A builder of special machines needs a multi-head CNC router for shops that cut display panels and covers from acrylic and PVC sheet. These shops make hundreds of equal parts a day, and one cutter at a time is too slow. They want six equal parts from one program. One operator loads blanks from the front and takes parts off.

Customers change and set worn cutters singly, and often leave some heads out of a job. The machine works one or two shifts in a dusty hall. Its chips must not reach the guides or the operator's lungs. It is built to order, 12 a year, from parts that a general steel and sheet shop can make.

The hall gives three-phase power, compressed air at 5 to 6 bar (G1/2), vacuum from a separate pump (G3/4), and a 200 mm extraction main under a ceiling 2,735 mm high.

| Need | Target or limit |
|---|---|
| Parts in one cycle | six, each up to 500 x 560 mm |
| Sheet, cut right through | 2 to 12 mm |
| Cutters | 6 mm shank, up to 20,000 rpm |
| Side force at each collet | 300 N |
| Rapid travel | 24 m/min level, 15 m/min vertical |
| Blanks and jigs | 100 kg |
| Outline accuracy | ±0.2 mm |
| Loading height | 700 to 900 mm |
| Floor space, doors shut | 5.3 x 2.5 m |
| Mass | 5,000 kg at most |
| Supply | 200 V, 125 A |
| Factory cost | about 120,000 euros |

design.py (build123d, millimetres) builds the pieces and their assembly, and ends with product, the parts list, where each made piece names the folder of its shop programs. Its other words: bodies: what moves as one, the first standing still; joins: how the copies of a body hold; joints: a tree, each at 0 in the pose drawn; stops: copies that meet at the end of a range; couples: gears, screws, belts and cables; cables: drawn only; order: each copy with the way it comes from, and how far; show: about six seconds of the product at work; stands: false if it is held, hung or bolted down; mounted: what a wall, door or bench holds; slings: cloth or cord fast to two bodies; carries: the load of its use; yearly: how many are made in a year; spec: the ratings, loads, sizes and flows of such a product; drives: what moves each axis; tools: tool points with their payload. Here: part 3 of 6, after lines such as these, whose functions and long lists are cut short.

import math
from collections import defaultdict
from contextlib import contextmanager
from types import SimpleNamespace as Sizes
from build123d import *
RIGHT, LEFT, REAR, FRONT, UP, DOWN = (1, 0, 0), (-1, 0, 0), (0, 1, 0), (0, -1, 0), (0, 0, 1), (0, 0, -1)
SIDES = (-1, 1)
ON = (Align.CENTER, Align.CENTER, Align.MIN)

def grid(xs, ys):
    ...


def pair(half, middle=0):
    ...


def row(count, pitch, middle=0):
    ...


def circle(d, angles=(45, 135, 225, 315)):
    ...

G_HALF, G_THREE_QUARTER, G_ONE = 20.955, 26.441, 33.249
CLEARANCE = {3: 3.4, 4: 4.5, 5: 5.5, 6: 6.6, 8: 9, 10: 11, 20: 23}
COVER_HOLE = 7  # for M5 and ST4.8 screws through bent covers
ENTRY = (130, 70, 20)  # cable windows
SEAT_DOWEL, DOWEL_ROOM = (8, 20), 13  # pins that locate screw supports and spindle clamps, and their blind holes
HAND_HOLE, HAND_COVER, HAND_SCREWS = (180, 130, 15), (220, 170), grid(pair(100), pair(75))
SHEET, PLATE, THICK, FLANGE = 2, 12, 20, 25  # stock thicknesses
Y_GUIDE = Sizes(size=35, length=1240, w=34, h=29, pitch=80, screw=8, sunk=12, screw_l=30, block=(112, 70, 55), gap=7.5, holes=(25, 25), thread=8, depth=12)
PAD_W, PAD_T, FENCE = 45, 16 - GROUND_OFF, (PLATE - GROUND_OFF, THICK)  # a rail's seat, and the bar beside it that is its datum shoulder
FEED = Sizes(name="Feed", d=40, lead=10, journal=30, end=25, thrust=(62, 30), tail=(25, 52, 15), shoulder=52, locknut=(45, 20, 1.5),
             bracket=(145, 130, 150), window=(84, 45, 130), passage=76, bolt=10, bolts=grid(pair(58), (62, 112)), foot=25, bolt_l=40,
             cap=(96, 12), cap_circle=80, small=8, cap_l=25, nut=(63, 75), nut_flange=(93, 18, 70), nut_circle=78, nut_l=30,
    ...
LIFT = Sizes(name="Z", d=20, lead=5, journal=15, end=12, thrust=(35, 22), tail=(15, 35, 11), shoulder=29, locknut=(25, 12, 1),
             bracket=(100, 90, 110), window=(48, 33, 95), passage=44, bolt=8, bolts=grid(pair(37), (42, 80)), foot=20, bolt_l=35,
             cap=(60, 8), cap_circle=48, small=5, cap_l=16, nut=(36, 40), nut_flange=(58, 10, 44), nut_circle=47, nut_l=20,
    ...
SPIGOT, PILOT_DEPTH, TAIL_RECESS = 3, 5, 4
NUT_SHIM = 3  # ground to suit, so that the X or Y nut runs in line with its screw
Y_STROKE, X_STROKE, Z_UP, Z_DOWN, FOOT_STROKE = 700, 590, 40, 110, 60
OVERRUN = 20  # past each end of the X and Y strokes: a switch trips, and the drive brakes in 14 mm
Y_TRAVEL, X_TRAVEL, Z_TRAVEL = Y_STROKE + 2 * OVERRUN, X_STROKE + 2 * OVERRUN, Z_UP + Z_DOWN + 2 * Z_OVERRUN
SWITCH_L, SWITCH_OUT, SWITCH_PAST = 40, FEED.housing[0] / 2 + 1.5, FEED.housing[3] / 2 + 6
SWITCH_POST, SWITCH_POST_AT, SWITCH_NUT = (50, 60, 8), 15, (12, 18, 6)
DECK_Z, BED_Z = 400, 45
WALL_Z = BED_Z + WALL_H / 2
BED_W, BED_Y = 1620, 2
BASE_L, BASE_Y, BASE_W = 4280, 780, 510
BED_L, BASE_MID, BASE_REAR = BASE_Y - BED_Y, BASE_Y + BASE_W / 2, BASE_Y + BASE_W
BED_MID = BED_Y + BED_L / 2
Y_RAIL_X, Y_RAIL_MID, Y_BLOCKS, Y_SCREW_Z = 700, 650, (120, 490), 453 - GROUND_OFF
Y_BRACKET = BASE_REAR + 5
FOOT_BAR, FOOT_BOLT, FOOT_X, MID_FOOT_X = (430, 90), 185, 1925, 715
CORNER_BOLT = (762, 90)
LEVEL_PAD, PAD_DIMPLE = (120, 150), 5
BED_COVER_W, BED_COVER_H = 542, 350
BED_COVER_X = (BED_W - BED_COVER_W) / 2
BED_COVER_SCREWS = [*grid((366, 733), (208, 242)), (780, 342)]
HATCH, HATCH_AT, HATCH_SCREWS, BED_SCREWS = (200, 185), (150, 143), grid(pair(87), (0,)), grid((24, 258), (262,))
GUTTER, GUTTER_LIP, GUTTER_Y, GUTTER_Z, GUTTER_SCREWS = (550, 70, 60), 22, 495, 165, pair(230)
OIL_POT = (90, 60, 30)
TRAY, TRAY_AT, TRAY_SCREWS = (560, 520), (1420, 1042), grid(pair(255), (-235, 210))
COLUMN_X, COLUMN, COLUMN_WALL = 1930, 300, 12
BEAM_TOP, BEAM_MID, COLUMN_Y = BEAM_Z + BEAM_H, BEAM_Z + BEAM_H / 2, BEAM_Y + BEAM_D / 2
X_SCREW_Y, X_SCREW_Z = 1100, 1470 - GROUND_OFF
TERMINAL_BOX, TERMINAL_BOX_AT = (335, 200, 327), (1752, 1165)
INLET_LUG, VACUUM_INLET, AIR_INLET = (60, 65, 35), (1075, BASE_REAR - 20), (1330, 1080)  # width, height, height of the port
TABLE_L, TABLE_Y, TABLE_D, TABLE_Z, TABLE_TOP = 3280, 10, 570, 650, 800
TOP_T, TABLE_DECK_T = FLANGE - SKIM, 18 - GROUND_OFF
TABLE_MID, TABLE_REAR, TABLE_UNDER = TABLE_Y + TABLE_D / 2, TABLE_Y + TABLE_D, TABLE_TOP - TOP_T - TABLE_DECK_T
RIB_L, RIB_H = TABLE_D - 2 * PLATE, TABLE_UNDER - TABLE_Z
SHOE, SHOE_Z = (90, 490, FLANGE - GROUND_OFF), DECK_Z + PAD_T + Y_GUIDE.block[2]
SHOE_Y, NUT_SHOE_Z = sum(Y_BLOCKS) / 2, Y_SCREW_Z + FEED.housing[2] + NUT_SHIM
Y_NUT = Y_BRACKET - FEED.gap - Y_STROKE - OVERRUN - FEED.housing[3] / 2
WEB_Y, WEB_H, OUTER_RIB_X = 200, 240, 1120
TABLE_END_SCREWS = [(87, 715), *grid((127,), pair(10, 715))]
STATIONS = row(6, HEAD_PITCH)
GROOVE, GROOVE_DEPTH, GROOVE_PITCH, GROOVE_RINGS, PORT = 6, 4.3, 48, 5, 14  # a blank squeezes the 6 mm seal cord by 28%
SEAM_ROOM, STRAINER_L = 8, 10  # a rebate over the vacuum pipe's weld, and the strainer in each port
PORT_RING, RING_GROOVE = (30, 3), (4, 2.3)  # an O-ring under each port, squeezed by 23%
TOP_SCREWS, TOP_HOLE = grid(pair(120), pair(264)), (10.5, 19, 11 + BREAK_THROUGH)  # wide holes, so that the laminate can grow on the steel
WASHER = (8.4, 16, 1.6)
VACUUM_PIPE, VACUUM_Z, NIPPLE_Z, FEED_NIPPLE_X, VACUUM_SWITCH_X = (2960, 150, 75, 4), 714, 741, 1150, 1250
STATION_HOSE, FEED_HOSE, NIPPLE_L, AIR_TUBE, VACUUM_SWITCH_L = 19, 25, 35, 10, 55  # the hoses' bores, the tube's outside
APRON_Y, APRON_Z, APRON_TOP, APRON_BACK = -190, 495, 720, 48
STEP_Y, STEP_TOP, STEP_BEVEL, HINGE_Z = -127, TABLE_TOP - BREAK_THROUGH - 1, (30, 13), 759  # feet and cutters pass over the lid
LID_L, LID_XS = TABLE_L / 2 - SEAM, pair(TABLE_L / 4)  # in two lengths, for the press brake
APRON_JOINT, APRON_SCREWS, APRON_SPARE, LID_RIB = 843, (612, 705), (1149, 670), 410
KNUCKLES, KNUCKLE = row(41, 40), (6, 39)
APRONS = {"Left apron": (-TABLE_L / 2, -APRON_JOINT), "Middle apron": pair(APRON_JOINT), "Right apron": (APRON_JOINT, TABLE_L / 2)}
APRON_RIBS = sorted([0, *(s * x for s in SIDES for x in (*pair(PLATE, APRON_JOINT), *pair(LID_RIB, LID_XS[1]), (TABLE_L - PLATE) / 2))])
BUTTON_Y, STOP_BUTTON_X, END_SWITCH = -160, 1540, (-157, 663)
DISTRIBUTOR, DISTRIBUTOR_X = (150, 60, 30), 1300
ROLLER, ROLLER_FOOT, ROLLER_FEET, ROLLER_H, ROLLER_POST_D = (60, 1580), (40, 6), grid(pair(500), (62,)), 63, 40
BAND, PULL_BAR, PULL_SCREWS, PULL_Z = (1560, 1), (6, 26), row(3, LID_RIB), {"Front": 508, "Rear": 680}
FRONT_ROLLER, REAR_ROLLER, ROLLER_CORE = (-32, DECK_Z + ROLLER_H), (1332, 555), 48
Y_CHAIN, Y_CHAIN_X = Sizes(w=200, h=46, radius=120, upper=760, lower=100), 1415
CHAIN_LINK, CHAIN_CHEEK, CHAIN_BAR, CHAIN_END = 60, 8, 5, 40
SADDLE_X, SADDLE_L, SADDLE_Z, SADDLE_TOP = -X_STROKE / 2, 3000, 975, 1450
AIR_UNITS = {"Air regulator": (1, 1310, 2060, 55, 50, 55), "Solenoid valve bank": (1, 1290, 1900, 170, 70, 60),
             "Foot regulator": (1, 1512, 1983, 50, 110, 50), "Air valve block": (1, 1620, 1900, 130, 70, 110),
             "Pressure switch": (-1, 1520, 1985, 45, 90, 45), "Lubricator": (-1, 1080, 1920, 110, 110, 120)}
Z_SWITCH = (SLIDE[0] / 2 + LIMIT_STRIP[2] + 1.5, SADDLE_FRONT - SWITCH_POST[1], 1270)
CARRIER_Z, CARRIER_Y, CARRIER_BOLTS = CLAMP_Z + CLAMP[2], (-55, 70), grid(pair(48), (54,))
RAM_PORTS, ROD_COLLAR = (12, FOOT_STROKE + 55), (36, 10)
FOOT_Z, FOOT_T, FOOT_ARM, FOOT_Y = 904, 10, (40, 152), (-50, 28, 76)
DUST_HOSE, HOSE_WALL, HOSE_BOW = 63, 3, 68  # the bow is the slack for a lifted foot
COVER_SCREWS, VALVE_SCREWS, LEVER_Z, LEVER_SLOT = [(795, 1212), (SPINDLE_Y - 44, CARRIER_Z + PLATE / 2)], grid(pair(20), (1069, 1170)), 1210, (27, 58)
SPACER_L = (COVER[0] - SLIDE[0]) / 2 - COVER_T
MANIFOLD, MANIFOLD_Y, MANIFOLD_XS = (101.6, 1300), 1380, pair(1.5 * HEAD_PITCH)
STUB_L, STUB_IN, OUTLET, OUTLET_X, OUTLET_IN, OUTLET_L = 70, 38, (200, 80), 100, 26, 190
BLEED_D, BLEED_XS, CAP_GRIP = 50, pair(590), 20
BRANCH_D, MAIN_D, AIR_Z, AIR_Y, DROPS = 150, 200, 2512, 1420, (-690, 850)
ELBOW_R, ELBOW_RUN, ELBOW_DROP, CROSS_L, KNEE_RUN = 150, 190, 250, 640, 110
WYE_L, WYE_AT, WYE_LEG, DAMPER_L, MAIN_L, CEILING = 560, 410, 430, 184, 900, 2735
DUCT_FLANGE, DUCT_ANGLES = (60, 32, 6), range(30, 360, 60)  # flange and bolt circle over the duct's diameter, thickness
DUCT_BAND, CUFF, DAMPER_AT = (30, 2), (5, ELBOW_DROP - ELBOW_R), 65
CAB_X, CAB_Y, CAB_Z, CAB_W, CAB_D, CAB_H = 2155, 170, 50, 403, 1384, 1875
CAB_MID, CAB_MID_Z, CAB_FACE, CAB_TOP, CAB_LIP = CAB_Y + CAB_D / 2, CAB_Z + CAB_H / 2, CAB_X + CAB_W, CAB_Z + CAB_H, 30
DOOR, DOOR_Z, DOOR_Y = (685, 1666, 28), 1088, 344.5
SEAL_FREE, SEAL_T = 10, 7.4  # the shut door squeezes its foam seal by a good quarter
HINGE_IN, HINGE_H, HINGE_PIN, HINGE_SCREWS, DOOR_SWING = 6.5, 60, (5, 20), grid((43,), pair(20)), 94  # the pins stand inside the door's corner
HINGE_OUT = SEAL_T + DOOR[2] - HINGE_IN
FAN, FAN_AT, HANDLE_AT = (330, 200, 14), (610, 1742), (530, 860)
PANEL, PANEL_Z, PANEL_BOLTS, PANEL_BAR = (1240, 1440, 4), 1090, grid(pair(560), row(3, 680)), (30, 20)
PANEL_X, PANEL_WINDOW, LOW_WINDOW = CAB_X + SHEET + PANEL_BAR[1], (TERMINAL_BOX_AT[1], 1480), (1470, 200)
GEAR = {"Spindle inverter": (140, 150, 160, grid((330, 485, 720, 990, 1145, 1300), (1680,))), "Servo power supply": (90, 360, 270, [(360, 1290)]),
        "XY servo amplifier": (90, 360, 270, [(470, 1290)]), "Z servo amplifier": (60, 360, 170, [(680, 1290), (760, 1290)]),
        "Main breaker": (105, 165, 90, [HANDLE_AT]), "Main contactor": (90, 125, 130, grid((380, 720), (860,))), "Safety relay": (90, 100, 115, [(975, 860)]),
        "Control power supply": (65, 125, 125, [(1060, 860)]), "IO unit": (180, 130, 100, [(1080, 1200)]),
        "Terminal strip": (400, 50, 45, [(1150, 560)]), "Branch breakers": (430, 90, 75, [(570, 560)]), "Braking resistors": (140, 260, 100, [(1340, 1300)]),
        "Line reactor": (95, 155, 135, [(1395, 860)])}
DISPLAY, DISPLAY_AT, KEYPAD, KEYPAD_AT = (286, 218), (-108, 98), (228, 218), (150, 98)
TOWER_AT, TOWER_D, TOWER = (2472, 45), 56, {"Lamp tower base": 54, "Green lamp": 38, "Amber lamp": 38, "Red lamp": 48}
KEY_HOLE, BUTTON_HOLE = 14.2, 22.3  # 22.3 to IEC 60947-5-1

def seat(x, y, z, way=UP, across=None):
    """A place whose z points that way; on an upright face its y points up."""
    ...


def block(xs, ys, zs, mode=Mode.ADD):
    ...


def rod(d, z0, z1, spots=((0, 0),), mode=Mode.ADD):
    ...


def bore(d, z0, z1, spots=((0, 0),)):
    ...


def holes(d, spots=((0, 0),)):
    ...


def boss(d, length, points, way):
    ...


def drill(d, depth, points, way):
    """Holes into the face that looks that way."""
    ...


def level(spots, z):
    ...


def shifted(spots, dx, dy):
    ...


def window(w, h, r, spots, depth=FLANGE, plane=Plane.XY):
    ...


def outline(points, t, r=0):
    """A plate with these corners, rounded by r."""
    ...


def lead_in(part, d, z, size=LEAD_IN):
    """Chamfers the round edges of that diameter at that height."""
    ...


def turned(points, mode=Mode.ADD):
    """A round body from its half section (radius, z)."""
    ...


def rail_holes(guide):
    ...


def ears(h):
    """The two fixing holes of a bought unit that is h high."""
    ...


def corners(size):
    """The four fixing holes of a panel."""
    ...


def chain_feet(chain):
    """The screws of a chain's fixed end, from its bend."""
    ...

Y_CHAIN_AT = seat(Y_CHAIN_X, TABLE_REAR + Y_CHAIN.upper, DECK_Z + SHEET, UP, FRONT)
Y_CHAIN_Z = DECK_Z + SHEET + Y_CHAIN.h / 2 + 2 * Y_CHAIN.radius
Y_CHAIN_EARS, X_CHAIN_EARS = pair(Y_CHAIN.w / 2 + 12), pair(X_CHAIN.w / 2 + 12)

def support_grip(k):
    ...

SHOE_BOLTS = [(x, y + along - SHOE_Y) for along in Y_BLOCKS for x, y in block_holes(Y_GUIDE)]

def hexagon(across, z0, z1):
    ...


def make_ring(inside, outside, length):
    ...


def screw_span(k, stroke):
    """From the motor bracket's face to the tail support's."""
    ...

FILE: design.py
def make_air_cylinder():
    with BuildPart() as cylinder:
        rod(22, -20, 0)
        rod(30, 0, FOOT_STROKE + 65)
        bore(10.1, -20, FOOT_STROKE + 30)
        boss(10, 22, [(0, 0, z) for z in RAM_PORTS], RIGHT)
    return cylinder.part


def make_piston_rod():
    with BuildPart() as piston:
        rod(10, 0, CARRIER_Z + PLATE + 30 - FOOT_Z - FOOT_T)
        bore(6, 0, 14)
    return piston.part


def make_cover_spacer():
    with BuildPart() as spacer:
        hexagon(10, 0, SPACER_L)
        rod(5, -10, 0)
        bore(5, SPACER_L - 12, SPACER_L)
    return spacer.part


def make_lever_valve():
    """Shuts off and vents both lines of one head's cylinders for a change of cutter: the foot sinks and stays down, and the collet nut
    stands free above it. Its face is z = 0, and its lever the origin."""
    with BuildPart() as valve:
        block(pair(27), (-152, 36), (-34, 0))
        rod(8, 0, 20)
        with Locations((0, 0, 27)):
            Sphere(12.5)
        bore(5, -12, 0, shifted(VALVE_SCREWS, 0, -LEVER_Z))
    return valve.part


def make_gland(thread, body, length, reach):
    with BuildPart() as gland:
        rod(thread, -reach, 0)
        hexagon(body, 0, 8)
        rod(body - 2, 8, length)
        holes(round(0.84 * thread, 1))
    return gland.part


def make_nipple(thread, across, tail, passage):
    with BuildPart() as nipple:
        rod(thread, 1 - PLATE, 0)
        hexagon(across, 0, 8)
        rod(tail, 8, NIPPLE_L)
        holes(passage)
    return nipple.part


def make_vacuum_switch():
    with BuildPart() as switch:
        rod(G_HALF, 1 - PLATE, 0)
        hexagon(27, 0, 12)
        rod(26, 12, VACUUM_SWITCH_L)
        bore(4, 1 - PLATE, 0)
    return switch.part


def make_vacuum_valve():
    with BuildPart() as valve:
        rod(G_HALF, 0, 12)
        block(pair(20), pair(20), (-40, 0))
        rod(34, -85, -40)
        boss(STATION_HOSE, 40, [(0, 0, NIPPLE_Z - TABLE_UNDER)], REAR)
        bore(13, -26, 12)
        drill(12, 40, [(0, 40, NIPPLE_Z - TABLE_UNDER)], REAR)
    return valve.part


def snap_body(hole, wall, length):
    """The body of a panel fitting, with two spring catches behind the wall."""
    r = hole / 2 - 0.1
    rod(2 * r, -length, 0)
    for s in SIDES:
        block((s * (r - 2.2), s * (r - 1)), pair(r), (-length, -0.5), Mode.SUBTRACT)
        with BuildSketch(Plane.XZ) as barb:
            Polygon((s * (r - 0.8), -wall), (s * (r + 0.5), -wall), (s * (r - 0.8), -wall - 4), align=None)
        extrude(barb.sketch, 1.5, both=True)


def make_key():
    with BuildPart() as key:
        snap_body(KEY_HOLE, SHEET, 24)
        block(pair(9), pair(9), (0, 4))
        block(pair(7.5), pair(7.5), (4, 8))
    return key.part


def make_push_button(wall=SHEET):
    with BuildPart() as button:
        snap_body(BUTTON_HOLE, wall, 36)
        rod(30, 0, 9)
        rod(24, 9, 14)
    return button.part


def make_selector(hole, wall=SHEET):
    with BuildPart() as selector:
        snap_body(hole, wall, 30)
        rod(28, 0, 8)
        block(pair(3), pair(13), (8, 20))
    return selector.part


def make_emergency_stop(wall=SHEET, collar=48):
    with BuildPart() as stop:
        snap_body(BUTTON_HOLE, wall, 45)
        turned([(0, 0), (collar / 2, 0), (collar / 2, 2), (13, 2), (13, 16), (20, 18), (20, 25), (14, 30), (0, 31)])
    return stop.part


def make_pendant_socket():
    with BuildPart() as plug:
        snap_body(BUTTON_HOLE, SHEET, 20)
        turned([(0, 0), (15, 0), (15, 48), (9, 62), (0, 62)])
    return plug.part


def make_lamp_tier(name):
    with BuildPart() as tier:
        rod(TOWER_D, 0, TOWER[name])
        lead_in(tier, TOWER_D, TOWER[name], 1.5)
        if name == "Lamp tower base":
            snap_body(BUTTON_HOLE, SHEET, 20)
    return tier.part


def panel_unit(size, depth):
    """The bezel and case of a control unit."""
    Box(*size, 5, align=ON)
    block(pair(size[0] / 2 - 15), pair(size[1] / 2 - 15), (-depth, 0))
    holes(CLEARANCE[4], corners(size))


def make_display_unit():
    with BuildPart() as display:
        panel_unit(DISPLAY, 70)
        block((-99, 111), (-69, 85), (3, 5), Mode.SUBTRACT)
        with Locations(*level([*grid(row(12, 19.2, 6), (-89,)), *grid((126,), row(9, 17.2, 5))], 5)):
            Box(13, 12, 2, align=ON)
    return display.part


def make_screen():
    with BuildPart() as screen:
        block((-99, 111), (-69, 85), (3, 4))
    return screen.part


def make_keypad_unit():
    with BuildPart() as keypad:
        panel_unit(KEYPAD, 40)
        block(pair(96), (-74, 70), (0, 2), Mode.SUBTRACT)
        with Locations(*level(keypad_keys(), 2)):
            Box(14, 14, 3, align=ON, mode=Mode.SUBTRACT)
    return keypad.part


def keypad_keys():
    return [*grid([*row(4, 18.7, -32), *row(3, 19, 40)], row(5, 18.8, 21.5)), *grid(pair(86), (59, 34, 3, -16)), *grid(row(10, 19.1), (-43, -62))]


def make_key_mat():
    with BuildPart() as mat:
        block(pair(96), (-74, 70), (0, 2))
        with Locations(*level(keypad_keys(), 2)):
            Box(13.6, 13.6, 6, align=ON)
    return mat.part


def make_pendant_hook():
    with BuildPart() as hook:
        with BuildLine(Plane.YZ):
            FilletPolyline((0, 6), (0, -48), (-36, -48), (-36, -38), radius=5)
        with BuildSketch(Plane.XY.offset(6)):
            Circle(2.5)
        sweep()
        rod(12, -3, 0)
    return hook.part


def make_pendant():
    """The hand wheel unit, hanging from the top of its eye; z is its face."""
    with BuildPart() as pendant:
        outline([(-35, -22), (-35, -175), (-18, -195), (-18, -285), (18, -285), (18, -195), (35, -175), (35, -22)], 36, 8)
        block(pair(25), (-23, 6), (14, 20))
        window(38, 18, 4, [(0, -9)], 40)
        rod(62, 36, 54, [(0, -142)])
        rod(12, 54, 72, [(-18, -152)])
        rod(18, 36, 50, [(14, -48), *grid(pair(16), (-88,))])
        boss(24, 20, [(-35, -48, 18)], LEFT)  # enabling button
    return pendant.part


def make_unit(w, h, depth):
    """A cased electrical or air unit on two fixing ears."""
    with BuildPart() as unit:
        Box(w, h, depth, align=ON)
        chamfer(unit.edges().group_by(Axis.Z)[-1], 3)
        Box(min(w, 40), h + 32, 3, align=ON)
        holes(CLEARANCE[5], ears(h))
        with Locations(*level(grid(row(max(2, w // 25), 20), (0,)), depth)):
            Box(3, 0.7 * h, 6, mode=Mode.SUBTRACT)
    return unit.part


def make_air_regulator():
    w, h, depth = AIR_UNITS["Air regulator"][3:]
    with BuildPart() as regulator:
        Box(w, h, depth, align=ON)
        Box(30, h + 32, 3, align=ON)
        holes(CLEARANCE[5], ears(h))
        boss(22, 150, [(-85, 8, depth / 2)], RIGHT)
        rod(42, depth, depth + 18)
        boss(30, 75, [(-32, 8, depth / 2)], FRONT)
    return regulator.part


def make_foot_regulator():
    w, h, depth = AIR_UNITS["Foot regulator"][3:]
    with BuildPart() as regulator:
        block(pair(w / 2), (-h / 2, 16), (0, depth))
        Box(30, h + 32, 3, align=ON)
        holes(CLEARANCE[5], ears(h))
        boss(32, h / 2 - 18, [(0, 16, depth / 2)], REAR)
    return regulator.part


def make_terminal_box():
    w, d, h = TERMINAL_BOX
    with BuildPart() as case:
        Box(w, d, h, align=ON)
        block(pair(w / 2 - SHEET), pair(d / 2 - SHEET), (SHEET, h - SHEET), Mode.SUBTRACT)
        block(pair(w / 2 + 16), pair(15, -70), (0, 3))
        holes(CLEARANCE[5], grid(pair(w / 2 + 8), (-70,)))
        window(*ENTRY, [(0, PANEL_WINDOW[1] - BEAM_TOP)], w, Plane.YZ)
    return case.part


def make_air_filter(depth):
    """A louvred frame with a mat, and if it is deep, a fan."""
    w, h, t = FAN
    with BuildPart() as fan:
        Box(w, h, 3, align=ON)
        block(pair(w / 2 - 14), pair(h / 2 - 2), (3, t))
        block(pair(w / 2 - 24), pair(h / 2 - 24), (-depth, 0))
        with Locations(*level(grid((0,), row(9, 20)), t)):
            Box(w - 50, 10, 12, mode=Mode.SUBTRACT)
        holes(CLEARANCE[5], corners(FAN))
    return fan.part


def make_main_breaker():
    """Its square shaft reaches into the handle of the shut door."""
    with BuildPart() as breaker:
        add(make_unit(*GEAR["Main breaker"][:3]))
        Box(8, 8, CAB_FACE + 24 - PANEL_X - PANEL[2], align=ON)
    return breaker.part


def make_breaker_handle():
    with BuildPart() as handle:
        Box(100, 152, 3, align=ON)
        Box(90, 110, 12, align=ON)
        rod(36, 12, 45)
        block(pair(12), (-75, 20), (40, 60))
        rod(30, -24, 0)
        block(pair(4.8), pair(4.8), (-24, -4), Mode.SUBTRACT)
        holes(CLEARANCE[5], ears(120))
    return handle.part


def make_door_hinge():
    """A gooseneck round the door's lip, which meets it when the door is open; the origin is on the frame, under the pin."""
    ys = pair(HINGE_H / 2)
    with BuildPart() as hinge:
        block((24, 52), ys, (0, 3))
        block((24, 32), ys, (0, HINGE_OUT + 3))
        block((0, 32), ys, pair(3, HINGE_OUT))
        boss(8, HINGE_H, [(0, ys[0], HINGE_OUT)], REAR)
        drill(HINGE_PIN[0] + 0.1, HINGE_H, [(0, ys[1], HINGE_OUT)], REAR)
        holes(CLEARANCE[5], HINGE_SCREWS)
    return hinge.part


def make_door_pin():
    """Welded into the door's corner."""
    side = 2 * (HINGE_IN - SHEET)
    with BuildPart() as pin:
        Box(side, side, 30, align=ON)
        chamfer(pin.edges().filter_by(Axis.Z), 1.5)
        rod(HINGE_PIN[0], -HINGE_PIN[1], 0)
        lead_in(pin, HINGE_PIN[0], -HINGE_PIN[1])
    return pin.part


def make_door_lock():
    with BuildPart() as lock:
        rod(22, -SEAL_T - DOOR[2], 5)
        hexagon(27, -SHEET - 6, -SHEET)
        holes(12.1)
    return lock.part


def make_door_lock_cam():
    """Its tongue runs up a ramp behind the door frame, and so draws the door on to its seal."""
    grip = SEAL_T + DOOR[2] + SHEET
    with BuildPart() as cam:
        with BuildSketch(Plane.YZ.offset(-10)):
            Polygon(*shifted([(-12, -5), (12, -5), (12, -3.5), (3, 0), (-3, 0), (-12, -3.5)], 0, -grip), align=None)
        extrude(amount=50)
        rod(12, -grip - 5, 5)
        block(pair(6), pair(1), (2, 5), Mode.SUBTRACT)
    return cam.part


def make_weld_stud():
    with BuildPart() as bolt:
        rod(12, 0, 2)
        hexagon(10, 2, 7)
        rod(6, 7, 12)
    return bolt.part


def make_piano_hinge(side):
    """The apron's leaf (-1), whose lugs stop the lid upright, or the lid's leaf (1) with the pin."""
    (d, length), xs = KNUCKLE, KNUCKLES[side > 0::2]
    with BuildPart() as leaf:
        block(pair(LID_L / 2), (side * (d / 2 + 0.2), side * 18), (0, 1))
        boss(d, length, [(x - length / 2, 0, d / 2) for x in xs], RIGHT)
        with Locations(*grid(xs, (side * 2,))):
            Box(length, 4, 1, align=ON)
        if side > 0:
            boss(3, LID_L, [(-LID_L / 2, 0, d / 2)], RIGHT)
        else:
            with Locations(*level(grid(xs, (1,)), d / 2)):
                Box(length, 2, 8, align=ON)
            drill(3.1, LID_L, [(LID_L / 2, 0, d / 2)], RIGHT)
    return leaf.part


def make_foam_pad(w, h):
    with BuildPart() as pad:
        Box(w, h, 5, align=ON)
        fillet(pad.edges().filter_by(Axis.Z), 6)
    return pad.part


def round_core(t, is_half=False):
    """The section of a layer, t thick, on a way cover's roller."""
    with BuildSketch(Plane.YZ, mode=Mode.PRIVATE) as layer:
        with Locations((0, (ROLLER[0] - ROLLER_CORE) / 2 - BAND[1])):
            Circle(ROLLER_CORE / 2 + t)
            Circle(ROLLER_CORE / 2, mode=Mode.SUBTRACT)
            if is_half:
                Rectangle(ROLLER[0], ROLLER[0], align=(Align.MIN, Align.CENTER), mode=Mode.SUBTRACT)
    return layer.sketch


def make_cover_roller():
    """The roller in its case, along x; the band leaves its top toward +y."""
    (side, length), (w, t) = ROLLER, ROLLER_FOOT
    with BuildPart() as roller:
        block(pair(length / 2), pair(side / 2), pair(side / 2))
        fillet(roller.edges().filter_by(Axis.X), t)
        extrude(round_core(2 * BAND[1]), BAND[0] / 2 + 1, both=True, mode=Mode.SUBTRACT)
        block(pair(BAND[0] / 2 + 1), (t, side / 2), (side / 2 - BAND[1], side / 2), Mode.SUBTRACT)
        for x, y in ROLLER_FEET:
            block(pair(w / 2, x), (0, t), (-ROLLER_H, -side / 2))
            block(pair(w / 2, x), (0, y + 14), (-ROLLER_H, t - ROLLER_H))
        bore(CLEARANCE[8], -ROLLER_H, 0, ROLLER_FEET)
    return roller.part


def make_cover_band(end):
    """As much of it as is drawn out, and at the front the outer half turn of its roll."""
    with BuildPart() as band:
        block(pair(BAND[0] / 2), (0, DRAWN_OUT[end]), (ROLLER[0] / 2 - BAND[1], ROLLER[0] / 2))
        if end == "Front":
            extrude(round_core(BAND[1], is_half=True), BAND[0] / 2, both=True)
    return band.part


def make_pull_bar(end):
    """Three straps reach up to its screws in the table."""
    (t, h), low, high = PULL_BAR, ROLLER[0] / 2 - BAND[1], PULL_Z[end] - ROLLERS[end].position.Z
    with BuildPart() as bar:
        block(pair(BAND[0] / 2), (0, t), (low, low + h))
        for x in PULL_SCREWS:
            block(pair(h / 2, x), (0, t), (low, high + h / 2))
        drill(COVER_HOLE, t, [(x, 0, high) for x in PULL_SCREWS], FRONT)
    return bar.part


def chain_band(chain, half, width, mode=Mode.ADD):
    """A band along the chain's path, half to each side of it."""
    low, high = chain.h / 2, chain.h / 2 + 2 * chain.radius
    lower, upper = (chain.lower - OVERRUN - 1, chain.upper) if chain is Y_CHAIN else (chain.lower, chain.upper - OVERRUN - 1)
    with BuildSketch(Plane.XZ) as band:
        with Locations((0, low + chain.radius)):
            Circle(chain.radius + half)
            Circle(chain.radius - half, mode=Mode.SUBTRACT)
            Rectangle(high, 2 * high, align=(Align.MIN, Align.CENTER), mode=Mode.SUBTRACT)
        for z, length in ((low, lower), (high, upper)):
            with Locations((0, z)):
                Rectangle(length - CHAIN_END, 2 * half, align=(Align.MIN, Align.CENTER))
    extrude(band.sketch, width / 2, both=True, mode=mode)


def make_cable_chain(chain):
    """It lies on z = 0 with its bend at x = 0, and both runs point to +x."""
    low, high, inside = chain.h / 2, chain.h / 2 + 2 * chain.radius, chain.w - 2 * CHAIN_CHEEK
    count = round(math.pi * chain.radius / CHAIN_LINK)
    links = [Pos(x, 0, z) for z, run in ((low, chain.lower), (high, chain.upper)) for x in range(CHAIN_LINK // 2, run - CHAIN_LINK - OVERRUN, CHAIN_LINK)]
    links += [Pos(0, 0, low + chain.radius) * Rot(0, -180 * (k + 0.5) / count, 0) * Pos(0, 0, chain.radius) for k in range(count)]
    with BuildPart() as carrier:
        chain_band(chain, low, chain.w)
        chain_band(chain, low - CHAIN_BAR, inside, Mode.SUBTRACT)
        with Locations(*links):
            Box(CHAIN_LINK / 2, inside, chain.h + 4, mode=Mode.SUBTRACT)
            Cylinder(7, chain.w, rotation=(90, 0, 0), mode=Mode.SUBTRACT)
    return carrier.part


def make_chain_foot(chain):
    """The open bracket at the fixed end."""
    xs = (chain.lower - CHAIN_END, chain.lower)
    with BuildPart() as foot:
        block(xs, pair(chain.w / 2), (0, chain.h))
        block(xs, pair(chain.w / 2 - CHAIN_CHEEK), (SHEET, chain.h), Mode.SUBTRACT)
        holes(CLEARANCE[6], chain_feet(chain))
    return foot.part


def make_chain_head(chain):
    """The bracket at the moving end, with two ears."""
    xs, low, high = (chain.upper - CHAIN_END, chain.upper), chain.h / 2, chain.h / 2 + 2 * chain.radius
    with BuildPart() as head:
        block(xs, pair(chain.w / 2), pair(low, high))
        block(xs, pair(chain.w / 2 - CHAIN_CHEEK), pair(low - SHEET, high), Mode.SUBTRACT)
        for s, y in zip(SIDES, pair(chain.w / 2 + 12)):
            ys = (s * chain.w / 2, y + s * 10)
            if chain is Y_CHAIN:
                block((chain.upper - CHAIN_BAR, chain.upper), ys, pair(low, high))
                drill(CLEARANCE[6], CHAIN_BAR, [(chain.upper, y, high)], RIGHT)
            else:
                block(xs, ys, (high + low - CHAIN_BAR, high + low))
                drill(CLEARANCE[5], CHAIN_BAR, [(sum(xs) / 2, y, high + low)], UP)
    return head.part


def make_outlet_reducer():
    """A flat oval neck, cut to the manifold's bore, flows into the hose's spigot."""
    neck, spigot, d = 45, OUTLET_L - 50, BRANCH_D - 2 * HOSE_WALL
    with BuildPart() as reducer:
        for less, mode in ((0, Mode.ADD), (2 * SHEET, Mode.SUBTRACT)):
            with BuildSketch(Plane.XY.offset(neck), mode=Mode.PRIVATE) as oval:
                SlotOverall(OUTLET[0] - less, OUTLET[1] - less)
            with BuildSketch(Plane.XY.offset(spigot), mode=Mode.PRIVATE) as mouth:
                SlotOverall(d + 1 - less, d - less)
            extrude(oval.sketch, -neck, mode=mode)
            loft([oval.sketch, mouth.sketch], mode=mode)
            extrude(mouth.sketch, OUTLET_L - spigot, mode=mode)
        drill(MANIFOLD[0] - 2 * SHEET, 2 * OUTLET[0], [(OUTLET[0], 0, -OUTLET_IN)], RIGHT)
    return reducer.part

def make_manifold_cap():
    """Pulls off, so that the manifold can be swept out."""
    with BuildPart() as cap:
        rod(MANIFOLD[0] + 6, -CAP_GRIP, 4)
        bore(MANIFOLD[0] - 0.8, -CAP_GRIP, 0)
        lead_in(cap, MANIFOLD[0] - 0.8, -CAP_GRIP, 1)
    return cap.part


def make_hose_cuff():
    return make_ring(BRANCH_D - 0.8, BRANCH_D + 2 * CUFF[0], CUFF[1])


def make_damper_lever():
    """The damper's quadrant, lever and wing nut; z points out of the duct."""
    with BuildPart() as lever:
        rod(16, 0, 8)
        rod(56, 8, 10)
        block((-40, 12), pair(7), (10, 13))
        rod(12, 13, 22)
        block(pair(2), pair(22), (17, 30))
    return lever.part


# The ends of each overhead duct fitting, looking out of it; the first has plain holes, the others weld nuts
SLANT = Vector(1, -1, 0).normalized()
SLANT_L = (ELBOW_RUN + WYE_AT) * math.sqrt(2) - WYE_LEG - KNEE_RUN
DUCT_ENDS = {"Duct elbow": [(BRANCH_D, seat(ELBOW_RUN, 0, 0, RIGHT))],
             "Cross duct": [(BRANCH_D, seat(CROSS_L, 0, 0, RIGHT)), (BRANCH_D, seat(0, 0, 0, LEFT))],
             "Duct knee": [(BRANCH_D, seat(*SLANT * KNEE_RUN, tuple(SLANT))), (BRANCH_D, seat(-KNEE_RUN, 0, 0, LEFT))],
             "Slant duct": [(BRANCH_D, seat(SLANT_L, 0, 0, RIGHT)), (BRANCH_D, seat(0, 0, 0, LEFT))],
             "Duct wye": [(MAIN_D, seat(0, WYE_AT - WYE_L, 0, FRONT)), (BRANCH_D, seat(0, WYE_AT, 0, REAR)), (BRANCH_D, seat(*-SLANT * WYE_LEG, tuple(-SLANT)))],
             "Duct damper": [(MAIN_D, seat(DAMPER_L, 0, 0, RIGHT)), (MAIN_D, seat(0, 0, 0, LEFT))],
             "Main duct": [None, (MAIN_D, seat(0, 0, 0, LEFT))]}
HUNG_Z = MAIN_D / 2 + 20
# Three rods carry the ducts, each by a band round a fitting: the nut's place, and the duct's direction there
HUNG_AT = {"Duct wye": ((0, -90, HUNG_Z), REAR), "Cross duct": ((116, 0, HUNG_Z), RIGHT), "Main duct": ((715, 0, HUNG_Z), RIGHT)}


def duct_bolts(d, end):
    return [end * Pos(p) for p in circle(d + DUCT_FLANGE[1], DUCT_ANGLES)]


def duct_flanges(name):
    over, _, t = DUCT_FLANGE
    for k, (d, end) in ((k, e) for k, e in enumerate(DUCT_ENDS[name]) if e):
        with Locations(end * Pos(0, 0, -t / 2)):
            Cylinder((d + over) / 2, t)
            Cylinder(d / 2 - 1, t, mode=Mode.SUBTRACT)
        with Locations(*duct_bolts(d, end)):
            Cylinder(4 if k else CLEARANCE[8] / 2, 2 * t, mode=Mode.SUBTRACT)
    if name in HUNG_AT:
        (nut, along), (w, band), d = HUNG_AT[name], DUCT_BAND, max(end[0] for end in DUCT_ENDS[name] if end)
        with BuildSketch(Plane(seat(*nut[:2], 0, along, DOWN))) as ring:
            Circle(d / 2 + band)
            Circle(d / 2 - 0.5, mode=Mode.SUBTRACT)
        extrude(ring.sketch, w / 2, both=True)
        boss(16, HUNG_Z - d / 2, [nut], DOWN)
        drill(8, 16, [nut], UP)


def make_bent_duct(name):
    ends = [e.position for _, e in DUCT_ENDS[name]] + [Vector(0, 0, -ELBOW_DROP)]
    with BuildPart() as duct:
        with BuildLine():
            FilletPolyline(ends[0], (0, 0, 0), ends[1], radius=ELBOW_R)
        with BuildSketch(Plane(DUCT_ENDS[name][0][1])):
            Circle(BRANCH_D / 2)
            Circle(BRANCH_D / 2 - 1, mode=Mode.SUBTRACT)
        sweep()
        duct_flanges(name)
    return duct.part


def make_straight_duct(name, d, length):
    with BuildPart() as duct:
        boss(d, length, [(0, 0, 0)], RIGHT)
        if name == "Main duct":
            boss(d + 3, 5, [(x, 0, 0) for x in range(130, length - 20, 130)], RIGHT)  # lock seams
        if name == "Duct damper":
            boss(24, d / 2 + 3, [(DAMPER_AT, 0, 0)], REAR)  # bearing of the blade, which is left out
        drill(d - 2, length, [(0, 0, 0)], LEFT)
        duct_flanges(name)
    return duct.part


def make_duct_wye():
    with BuildPart() as wye:
        for wall, mode in ((0, Mode.ADD), (1, Mode.SUBTRACT)):
            with Locations(seat(0, WYE_AT - WYE_L, 0, REAR)):
                Cylinder(MAIN_D / 2 - wall, WYE_L - 130, align=ON, mode=mode)
            with Locations(seat(0, WYE_AT - 130, 0, REAR)):
                Cone(MAIN_D / 2 - wall, BRANCH_D / 2 - wall, 130 - DUCT_FLANGE[2], align=ON, mode=mode)
            with Locations(seat(0, 0, 0, tuple(-SLANT))):
                Cylinder(BRANCH_D / 2 - wall, WYE_LEG, align=ON, mode=mode)
        duct_flanges("Duct wye")
    return wye.part


def make_ceiling_hanger():
    top = CEILING - AIR_Z - HUNG_Z
    with BuildPart() as hanger:
        rod(8, -14, top)
        rod(30, top - 3, top)
    return hanger.part


def make_clamp_knob():
    """A star knob on an M8 stud, from its tip."""
    with BuildPart() as knob:
        rod(8, 0, 42)
        rod(20, 42, 54)
        rod(50, 54, 72)
        bore(14, 54, 72, circle(56, range(0, 360, 60)))
    return knob.part


# ---- Fitting: where each copy goes, what it moves with, what holds it and when it comes

PLACES, BODIES = defaultdict(list), defaultdict(list, frame=[])
ORDER, JOINS, JOINTS, STOPS, COUPLES, DRIVES, SLINGS = [[]], [], [], [], [], [], []
HEADS = [Pos(SADDLE_X + x, 0, 0) for x in STATIONS]
ON_SADDLE = Pos(SADDLE_X, 0, 0)
Y_SWITCHES = [seat(SWITCH_OUT, y, DECK_Z + SWITCH_POST[1], RIGHT) for y in (Y_NUT - SWITCH_PAST, Y_NUT + Y_STROKE + SWITCH_PAST)]
X_SWITCHES = [seat(x, X_SCREW_Y - SWITCH_OUT, BEAM_TOP + SWITCH_POST[1], FRONT) for x in pair(X_STROKE / 2 + SWITCH_PAST)]
Z_SWITCHES = [head * seat(*Z_SWITCH, RIGHT, UP) for head in HEADS]
ROLLERS = {"Front": seat(0, *FRONT_ROLLER), "Rear": seat(0, *REAR_ROLLER, UP, LEFT)}
DRAWN_OUT = {"Front": APRON_BACK - FRONT_ROLLER[0], "Rear": REAR_ROLLER[0] - TABLE_REAR - PULL_BAR[0]}
DOORS, DOOR_FACE = {-1: "front door", 1: "rear door"}, CAB_FACE + SEAL_T + DOOR[2]
# Weld studs for the earth wires, and for the cords that check the doors
BASE_STUD, SHELL_STUD = seat(1650, BASE_REAR, 200, REAR), seat(CAB_X + SHEET, 1335, 250, RIGHT)
DOOR_STUDS = {s: [seat(DOOR_FACE - SHEET, CAB_MID + s * y, z, LEFT) for y, z in ((570, 1050), (450, 1850))] for s in SIDES}
FRAME_STUDS = {s: seat(CAB_FACE, CAB_MID + s * 490, 1885, RIGHT) for s in SIDES}


def numbered(word):
    return [f"{word} {k + 1}" for k in range(len(HEADS))]


def on_heads(*places):
    return [head * place for head in HEADS for place in places]


def spread(places, spots, z=0):
    """A place at each spot of each given place."""
    return [place * Pos(x, y, z) for place in places for x, y in spots]


def place(piece, places, body="frame"):
    """Adds copies and gives their names; several bodies share them out evenly."""
    bodies, names = [body] if isinstance(body, str) else body, []
    for k, where in enumerate(places):
        PLACES[piece].append(where)
        names.append(f"{piece}-{len(PLACES[piece])}")
        BODIES[bodies[k * len(bodies) // len(places)]].append(names[-1])
    return names


def way_of(where, local=UP):
    return tuple(round(v, 6) + 0.0 for v in (where * Pos(local)).position - where.position)


def step(names, way, travel=None, **words):
    """Brings copies from one way, or along a list of moves that leads from their place outward."""
    ORDER[-1].append({"put": names, **({"path": way} if isinstance(way, list) else {"from": list(way), "travel": travel or 300}), **words})


def put(piece, places, body="frame", way=None, travel=None):
    """Fits copies, each along its own z unless a way is given."""
    names, lots = place(piece, places, body), defaultdict(list)
    for name, where in zip(names, places):
        lots[way or way_of(where)].append(name)
    for direction, lot in lots.items():
        step(lot, direction, travel)
    return names


def put_unit(parts, way, travel=None):
    """Fits bought units whole; parts lists (piece, places, body)."""
    names = [place(*part) for part in parts]
    for unit in zip(*names):
        step(list(unit), way, travel)
    return names


def screws(kind, d, length, places, body="frame"):
    """Machine screws go in with medium thread lock, which is not listed as a join"""
    return put(f"{kind} M{d}x{length}", places, body, travel=length + 10)


def cover_screws(places, body="frame"):
    return screws("Button screw", 5, 10, places, body)


def sheet_screws(places, body="frame"):
    return put("Sheet screw", places, body, travel=25)


def join(how, names, *others):
    """Joins each copy to its share of each list of others."""
    for hosts in others:
        count = max(len(names), len(hosts))
        JOINS.extend([names[k * len(names) // count], hosts[k * len(hosts) // count], how] for k in range(count))
    return names


def weld(names, *others):
    """MAG fillet welds on plate, stitch or spot welds on sheet, and tight seams all round on the vacuum pipe, manifolds and gutter."""
    return join("weld", names, *others)


def clinch_nuts(places, sheet, body):
    join("press", put("Clinch nut", places, body, travel=60), sheet)


def seat_dowels(places, seats, body="frame"):
    """Pins that stand half out of their seats."""
    join("press", put("Seat dowel", spread(places, [(0, 0)], -SEAT_DOWEL[1] / 2), body, travel=30), seats)


@contextmanager
def aside(name, way, travel=None, **words):
    """What is fitted inside is built on the bench, and comes as one."""
    ORDER.append([])
    yield
    steps = ORDER.pop()
    ORDER[-1].append({"group": name, "steps": steps})
    step([f"@{name}"], way, travel, **words)


def joint(name, kind, on, moves, at, axis, **words):
    JOINTS.append({"name": name, "type": kind, "on": on, "moves": moves, "at": list(at), "axis": list(axis), **words})


def stops(name, ends):
    STOPS.extend({"joint": name, "at": end, "between": between} for end, between in ends.items())


def across(x, y, z):
    """The place of a plate that stands across the machine, centred on x."""
    return seat(x - PLATE / 2, y, z, RIGHT)


def fit_inlet(lug, fitting, at, deck):
    weld(put(lug, [at * Pos(0, 0, -THICK)], way=UP), deck)
    put(fitting, [at], travel=30)


def switch_posts(spots, hosts, body="frame", way=UP):
    weld(put("Switch post", spread(spots, [(0, 0)], SWITCH_POST_AT), body, way), hosts)


def fit_switches(piece, spots, body="frame"):
    """Overtravel switches, each clamped to its post by two nuts."""
    posts = spread(spots, [(0, 0)], SWITCH_POST_AT)
    put(piece, spots, body, travel=60)
    put("Switch nut", [post * side for post in posts for side in (Pos(0, 0, SWITCH_POST[2]), Rot(180, 0, 0))], body, travel=30)


def fit_hand_covers(places):
    put("Hand hole cover", places, "saddle", travel=30)
    sheet_screws(spread(places, HAND_SCREWS, SHEET), "saddle")


def fit_bed():
    spots = [(FOOT_X, BASE_Y - FOOT_BAR[1] / 2), *grid((FOOT_X, MID_FOOT_X), (BASE_REAR + FOOT_BAR[1] / 2,))]
    feet = [seat(s * x, y, BED_Z, UP, (s, 0, 0)) for x, y in spots for s in SIDES]
    toes = [seat(s * CORNER_BOLT[0], CORNER_BOLT[1], BED_Z, UP, (s, 0, 0)) for s in SIDES]
    bolts = [*spread(feet, [(-FOOT_BOLT, 0)]), *toes]
    pads = put("Levelling pad", spread(bolts, [(0, 0)], -BED_Z))
    with aside("bed", UP):
        deck = put("Base deck", [seat(0, BASE_MID, DECK_Z - THICK)])
        walls = weld(put("Base wall", [seat(0, y, WALL_Z, FRONT) for y in (BASE_Y + PLATE, BASE_REAR)], way=DOWN), deck)
        ribs = [across(s * x, BASE_MID, WALL_Z) for s in SIDES for x in (Y_RAIL_X, COLUMN_X - COLUMN / 2 + 10, COLUMN_X + COLUMN / 2 - 10)]
        weld(put("Base rib", ribs, way=DOWN, travel=400), deck, walls[:1], walls[1:])
        top = weld(put("Bed deck", [seat(0, BED_MID, DECK_Z - THICK)]), deck)
        girders = weld(put("Bed girder", [across(x, BED_MID + PLATE / 2, WALL_Z) for x in row(3, Y_RAIL_X)], way=DOWN, travel=400), top, walls[:1])
        front = weld(put("Bed front", [seat(0, BED_Y + PLATE, WALL_Z, FRONT)]), top, girders)
        sides = weld(put("Bed side", [across(x, BED_MID, WALL_Z) for x in pair((BED_W - PLATE) / 2)], way=DOWN, travel=400), top, front, walls[:1])
        weld(put("Corner foot", toes, way=DOWN), sides, girders[::2])
        bars = put("Foot bar", feet, way=DOWN)
        weld(bars[:2], walls[:1])
        weld(bars[2:], walls[1:])
        gussets = [seat(x + s * PLATE / 2, y, BED_Z + FLANGE, (-s, 0, 0)) for s, y in ((1, BASE_Y), (-1, BASE_REAR)) for x in pair(1800)]
        weld(put("Foot gusset", gussets, way=UP, travel=400), bars[:4], walls)
        for piece in ("Y rail pad", "Y rail fence"):
            weld(put(piece, [seat(x, Y_RAIL_MID, DECK_Z, UP, REAR) for x in pair(Y_RAIL_X)]), deck, top)
        weld(put("Y support pad", [seat(0, Y_BRACKET - screw_span(FEED, Y_TRAVEL) - FEED.support[2] / 2, DECK_Z)]), top)
        shelf = weld(put("Motor pad", [seat(0, Y_BRACKET, Y_SCREW_Z - FEED.bracket[1] / 2)], way=REAR), walls[1:])
        knees = [seat(x + PLATE / 2, BASE_REAR, Y_SCREW_Z - X_SCREW_Z + BEAM_TOP, LEFT, REAR) for x in pair(30)]
        weld(put("Foot gusset", knees, way=REAR), shelf, walls[1:])
        bearers = [seat(x + PLATE / 2, BASE_REAR, DECK_Z, LEFT, REAR) for x in pair((Y_CHAIN.w - CHAIN_CHEEK) / 2, Y_CHAIN_X)]
        weld(put("Tray bearer", bearers, way=REAR), walls[1:])
        weld(put("Roller post", spread([ROLLERS["Rear"]], ROLLER_FEET, DECK_Z - REAR_ROLLER[1])), deck)
        weld(put("Weld stud", [BASE_STUD]), walls[1:])
        fit_inlet("Vacuum lug", "Feed nipple", seat(*VACUUM_INLET, DECK_Z + INLET_LUG[2], FRONT), deck)
        switch_posts(Y_SWITCHES, top + deck)
    fit_switches("Overtravel switch", Y_SWITCHES)
    join("rests", screws("Hex bolt", 24, 90, spread(bolts, [(0, 0)], THICK - PAD_DIMPLE + 90 - BED_Z)), pads)
    ORDER[-1].insert(-1, {"put": place("Lock nut M24", spread(bolts, [(0, 0)], FLANGE)), "from": list(UP), "travel": 400})
    covers = [seat(s * BED_COVER_X, BED_Y - SHEET * (s < 0), DECK_Z - BED_COVER_H / 2, (0, -s, 0)) for s in SIDES]
    put("Bed cover", covers, way=FRONT)
    cover_screws([seat(s * x, BED_Y - SHEET, z, FRONT) for s in SIDES for x, z in BED_COVER_SCREWS])
    hatch = [seat(HATCH_AT[0], BED_Y, HATCH_AT[1], FRONT)]
    put("Bed hatch", hatch)
    cover_screws([*spread(hatch, HATCH_SCREWS, SHEET), *spread([seat(0, BED_Y, 0, FRONT)], BED_SCREWS)])
    gutter = seat(BED_W / 2, GUTTER_Y, GUTTER_Z, UP, REAR)
    with aside("gutter", RIGHT):
        trough, sump = put("Oil gutter", [gutter]), gutter * Pos(60 - GUTTER[0] / 2, -GUTTER[1] / 2, -OIL_POT[2])
        for x, way in ((-GUTTER[0] / 2 - SHEET, FRONT), (GUTTER[0] / 2, REAR)):
            weld(put("Gutter end", [gutter * seat(x, 0, 0, RIGHT)], way=way), trough)
        pot = weld(put("Oil pot", [sump], way=DOWN), trough)
        join("snap", put("Drain plug", [sump * Rot(180, 0, 0)]), pot)
    cover_screws([gutter * seat(x, -SHEET, GUTTER[2] - 12, FRONT) for x in GUTTER_SCREWS])
    tray = [seat(*TRAY_AT, DECK_Z)]
    put("Chain tray", tray)
    screws("Button screw", 6, 12, spread(tray, TRAY_SCREWS, SHEET))


def fit_guides(axis, guide, rails, stations, on, moves):
    """Screws the rails down, and runs the blocks on from the end."""
    put(f"{axis} rail", rails, on)
    screws("Cap screw", guide.screw, guide.screw_l, spread(rails, rail_holes(guide), guide.h - guide.sunk), on)
    for along in sorted(stations):
        put(f"{axis} guide block", spread(rails, [(along, 0)]), moves, way_of(rails[0], RIGHT), guide.length / 2 - along + guide.block[0])


def fit_drive(axis, k, at, seats, clock, stroke, ahead, on, moves, torque, speed, **words):
    """Builds a ball screw drive on the bench and pins and bolts it to its seats; clock turns the motor's sockets, and ahead is the nut's travel toward the motor."""
    kind, turns, out, back = k.name, f"{axis} screw", way_of(at), way_of(at, DOWN)
    nut, tail = at * Pos(0, 0, -k.gap - ahead - k.housing[3]), at * Pos(0, 0, -screw_span(k, stroke))
    motor, over, reach = at * Pos(0, 0, k.bracket[2]) * Rot(0, 0, clock), Rot(180, 0, 0), screw_span(k, stroke) + k.bracket[2]
    pins = [*(at * seat(x, -k.bracket[1] / 2, z, REAR) for x, z in k.dowels), *(tail * seat(x, -k.support[0], -k.support[2] / 2, REAR) for x in k.support_dowels)]
    seat_dowels(pins, seats, on)
    with aside(f"{axis} drive", way_of(at, REAR)):
        screw, ball_nut = put_unit([(f"{axis[0]} ball screw", [at], turns), (f"{axis[0]} ball nut", [nut], moves)], out)
        put(f"{kind} nut housing", [nut], moves, out, reach)
        screws("Cap screw", k.nut_bolt, k.nut_l, spread([nut * over], circle(k.nut_circle, k.nut_angles), k.nut_flange[1]), moves)
        put(f"{kind} bearing cap", [at], on)
        rings = [at * Pos(0, 0, SPIGOT)]
        put_unit([(f"{kind} thrust bearing inner", rings, turns), (f"{kind} thrust bearing outer", rings, on)], out)
        put(f"{kind} bearing locknut", [at * Pos(0, 0, SPIGOT + k.thrust[1])], turns)
        put(f"{kind} motor bracket", [at], on)
        screws("Cap screw", k.small, k.cap_l, spread([at * over], circle(k.cap_circle), k.cap[1]), on)
        put(f"{kind} buffer", [at * Pos(spot) * over for spot in k.buffers], on, travel=2 * k.small)
        coupling = join("clamp", put(f"{kind} coupling", [at * Pos(0, 0, k.coupling_z)], turns), screw)
        case, shaft, _ = put_unit([(f"{kind} servo", [motor], on), (f"{kind} servo shaft", [motor], turns), (f"{kind} encoder", [motor], on)], out)
        join("clamp", coupling, shaft)
        screws("Cap screw", k.motor_bolt, k.motor_l, spread([motor], circle(k.motor_circle), k.motor[1]), on)
        rings = [tail * Pos(0, 0, -TAIL_RECESS - k.tail[2])]
        inner, _ = put_unit([(f"{kind} tail bearing inner", rings, turns), (f"{kind} tail bearing outer", rings, on)], back)
        join("press", inner, screw)  # a k5 seat, drawn without its interference
        join("snap", put(f"{kind} circlip", spread(rings, [(0, 0)], -k.circlip[2]), turns, back), screw)
        with aside(f"{axis} tail", back):  # the outer ring slides in its bore as the screw warms
            put(f"{kind} tail support", [tail], on)
            put(f"{kind} buffer", spread([tail], k.buffers), on)
    screws("Cap screw", k.bolt, k.bolt_l, [at * seat(x, k.foot - k.bracket[1] / 2, z, REAR) for x, z in k.bolts], on)
    screws("Cap screw", k.carry, k.support_l, [tail * seat(x, support_grip(k) - k.support[0], -k.support[2] / 2, REAR) for x in pair(k.support_x)], on)
    joint(axis, "slide", on, moves, nut.position, out, range=[ahead - stroke, ahead], **words)
    joint(turns, "hinge", on, turns, at.position, out)
    COUPLES.append({"follows": turns, "drive": axis, "ratio": -360 / k.lead, "between": [*screw, *ball_nut], "unit": True})
    thrust = [round(0.9 * 2 * math.pi * t / k.lead * 1000, -2) for t in torque]  # N, at 90% efficiency
    DRIVES.append({"joint": axis, "by": [*case, *shaft], "rated": thrust[0], "peak": thrust[1], "speed": speed, "brake": k is LIFT})


def fit_chain(axis, chain, at, links, moves):
    put_unit([(f"{axis} chain foot", [at], "frame"), (f"{axis} cable chain", [at], links), (f"{axis} chain head", [at], moves)], REAR)
    screws("Button screw", 6, 12, spread([at], chain_feet(chain), SHEET))


def fit_way_cover(end, way, drawn_with):
    """The cloth band is bonded to the pull bar and to the roller, whose spring winds it up; the inner turns of its roll aren't drawn"""
    at = [ROLLERS[end]]
    roller, band, bar = put_unit([("Cover roller", at, "frame"), (f"{end} cover band", at, drawn_with),
                                  (f"{end} pull bar", spread(at, [(0, DRAWN_OUT[end])]), "table")], way)
    SLINGS.append([*join("glue", band, roller, bar), "frame", "table"])
    screws("Cap screw", 8, 16, spread(at, ROLLER_FEET, ROLLER_FOOT[1] - ROLLER_H))


def fit_table():
    fit_guides("Y", Y_GUIDE, [seat(x, Y_RAIL_MID, DECK_Z + PAD_T, UP, REAR) for x in pair(Y_RAIL_X)], [y - Y_RAIL_MID for y in Y_BLOCKS], "frame", "table")
    fit_drive("Y", FEED, seat(0, Y_BRACKET, Y_SCREW_Z, REAR), ["Motor pad-1", "Y support pad-1"], 180, Y_TRAVEL, Y_STROKE + OVERRUN, "frame", "table", (11, 27), 400)
    body, middle = "table", TABLE_Z + RIB_H / 2
    shoes, nut_shoe = [seat(x, SHOE_Y, SHOE_Z) for x in pair(Y_RAIL_X)], [seat(0, Y_NUT, NUT_SHOE_Z)]
    put("Nut shim", spread(nut_shoe, [(0, 0)], -NUT_SHIM), body)
    fit_way_cover("Front", UP, "frame")
    with aside("table frame", UP):
        deck = put("Table deck", [seat(0, TABLE_MID, TABLE_UNDER)], body)
        front = weld(put("Table front", [seat(0, TABLE_Y + PLATE, middle, FRONT)], body, DOWN), deck)
        back = weld(put("Table back", [seat(0, TABLE_REAR, middle, FRONT)], body, DOWN), deck)
        weld(put("Table rib", [across(s * x, TABLE_MID, middle) for s in SIDES for x in (OUTER_RIB_X, (TABLE_L - PLATE) / 2)], body, DOWN), deck, front, back)
        legs = weld(put("Table leg", [across(x, TABLE_MID, TABLE_UNDER) for x in pair(Y_RAIL_X)], body, DOWN), deck, front, back)
        keel = weld(put("Table keel", [across(0, TABLE_MID, TABLE_UNDER)], body, DOWN), deck, front, back)
        weld(put("Table web", [seat(x, WEB_Y, TABLE_UNDER - WEB_H / 2, FRONT) for x in pair(Y_RAIL_X / 2)], body, DOWN), deck, legs, keel)
        weld(put("Table shoe", shoes, body, DOWN), legs)
        weld(put("Nut shoe", nut_shoe, body, DOWN), keel)
        ribs = weld(put("Apron rib", [across(x, TABLE_Y, TABLE_Z) for x in APRON_RIBS], body, FRONT), front)
        pipe_at = (TABLE_REAR + VACUUM_PIPE[1] / 2, VACUUM_Z + VACUUM_PIPE[2] / 2)
        pipe = weld(put("Vacuum pipe", [seat(0, *pipe_at)], body, REAR), back, deck)
        weld(put("Vacuum pipe cap", [seat(s * VACUUM_PIPE[0] / 2, *pipe_at, (s, 0, 0)) for s in SIDES], body), pipe)
        for piece, xs in (("Hose nipple", STATIONS), ("Feed nipple", [FEED_NIPPLE_X]), ("Vacuum switch", [VACUUM_SWITCH_X])):
            put(piece, [seat(x, TABLE_REAR - PLATE, NIPPLE_Z, FRONT) for x in xs], body, travel=30)
        put("Vacuum valve", [seat(x, TABLE_MID, TABLE_UNDER) for x in STATIONS], body, DOWN)
        distributor = [seat(DISTRIBUTOR_X, TABLE_Y + PLATE, middle, REAR)]
        for piece, at in (("Table distributor", distributor), ("Button screw M5x10", spread(distributor, ears(DISTRIBUTOR[1]), 3))):
            step(place(piece, at, body), [[0, 100, 0], [0, 0, -400]])
    screws("Cap screw", 8, 35, spread(shoes, SHOE_BOLTS, SHOE[2]), body)
    screws("Cap screw", 10, 45, spread(nut_shoe, FEED.carries, SHOE[2]), body)
    fit_way_cover("Rear", REAR, body)
    for y, z in zip((APRON_BACK, TABLE_REAR), PULL_Z.values()):
        heads = [seat(x, y + PULL_BAR[0], z, REAR) for x in PULL_SCREWS]
        step(place("Button screw M5x16", heads, body), [[0, 30, 0], [150, 0, 0], [0, BASE_REAR + 100 - y, 0]])
    fit_chain("Y", Y_CHAIN, Y_CHAIN_AT, body, body)
    screws("Button screw", 6, 16, [seat(Y_CHAIN_X + x, TABLE_REAR + CHAIN_BAR, Y_CHAIN_Z, REAR) for x in Y_CHAIN_EARS], body)
    put("Port ring", [seat(x, TABLE_MID, TABLE_TOP - TOP_T + RING_GROOVE[1] / 2) for x in STATIONS], body)
    for s in SIDES:
        put("Vacuum plate", [seat(s * TABLE_L / 4, TABLE_MID, TABLE_TOP - TOP_T, UP, (s, 0, 0))], body)
    sunk = [seat(x, TABLE_MID, TABLE_TOP - TOP_HOLE[2]) for x in STATIONS]
    put("Washer M8", spread(sunk, TOP_SCREWS), body, travel=35)
    screws("Cap screw", 8, 25, spread(sunk, TOP_SCREWS, WASHER[2]), body)
    plates = ["Vacuum plate-1", "Vacuum plate-2"]
    join("press", put("Seal cord", [seat(x, TABLE_MID, TABLE_TOP - GROOVE_DEPTH) for x in STATIONS], body), plates)
    join("press", put("Port strainer", [seat(x, TABLE_MID, TABLE_TOP - GROOVE - STRAINER_L) for x in STATIONS], body), plates)
    with aside("apron", FRONT):
        apron = [put(piece, [seat(sum(ends) / 2, APRON_Y, APRON_Z, REAR)], body)[0] for piece, ends in APRONS.items()]
        for k, (name, x) in enumerate(zip(("left lid", "right lid"), LID_XS)):
            at = [seat(x, STEP_Y, HINGE_Z, FRONT)]
            fixed, moving = put_unit([("Apron hinge leaf", at, body), ("Lid hinge leaf", at, name)], FRONT)
            weld(fixed, apron[k:k + 2])
            lid = weld(put("Apron lid", [seat(x, STEP_Y, STEP_TOP, DOWN, LEFT)], name, UP), moving)
            joint(name, "hinge", body, name, (x, STEP_Y - KNUCKLE[0] / 2, HINGE_Z), RIGHT, range=[0, 90])  # open, it leans past centre on its stop
            stops(name, {0: [*lid, ribs[-k]], 90: [*moving, *fixed]})
        join("snap", put("Vacuum button", [seat(x, BUTTON_Y, APRON_TOP) for x in STATIONS], body), [apron[(x > -APRON_JOINT) + (x > APRON_JOINT)] for x in STATIONS])
        join("snap", put("Table stop button", [seat(STOP_BUTTON_X, BUTTON_Y, APRON_TOP)], body), apron[2:])
    cover_screws([seat(x, APRON_Y, z, FRONT) for x, z in grid(APRON_RIBS, APRON_SCREWS)], body)
    sheet_screws(spread([seat(0, APRON_Y, 0, FRONT)], [APRON_SPARE]), body)
    cover_screws(spread([seat(TABLE_L / 2, 0, 0, RIGHT)], TABLE_END_SCREWS), body)
    join("snap", put("Pump switch", [seat(APRON_RIBS[-1] + PLATE / 2, *END_SWITCH, RIGHT)], body), [f"Apron rib-{len(APRON_RIBS)}"])
    join("snap", put("End stop button", [seat(APRON_RIBS[0] - PLATE / 2, *END_SWITCH, LEFT)], body), ribs[:1])
    join("glue", put("Table corner pad", [seat(TABLE_L / 2, 36, 715, RIGHT)], body), ["Table rib-4"])
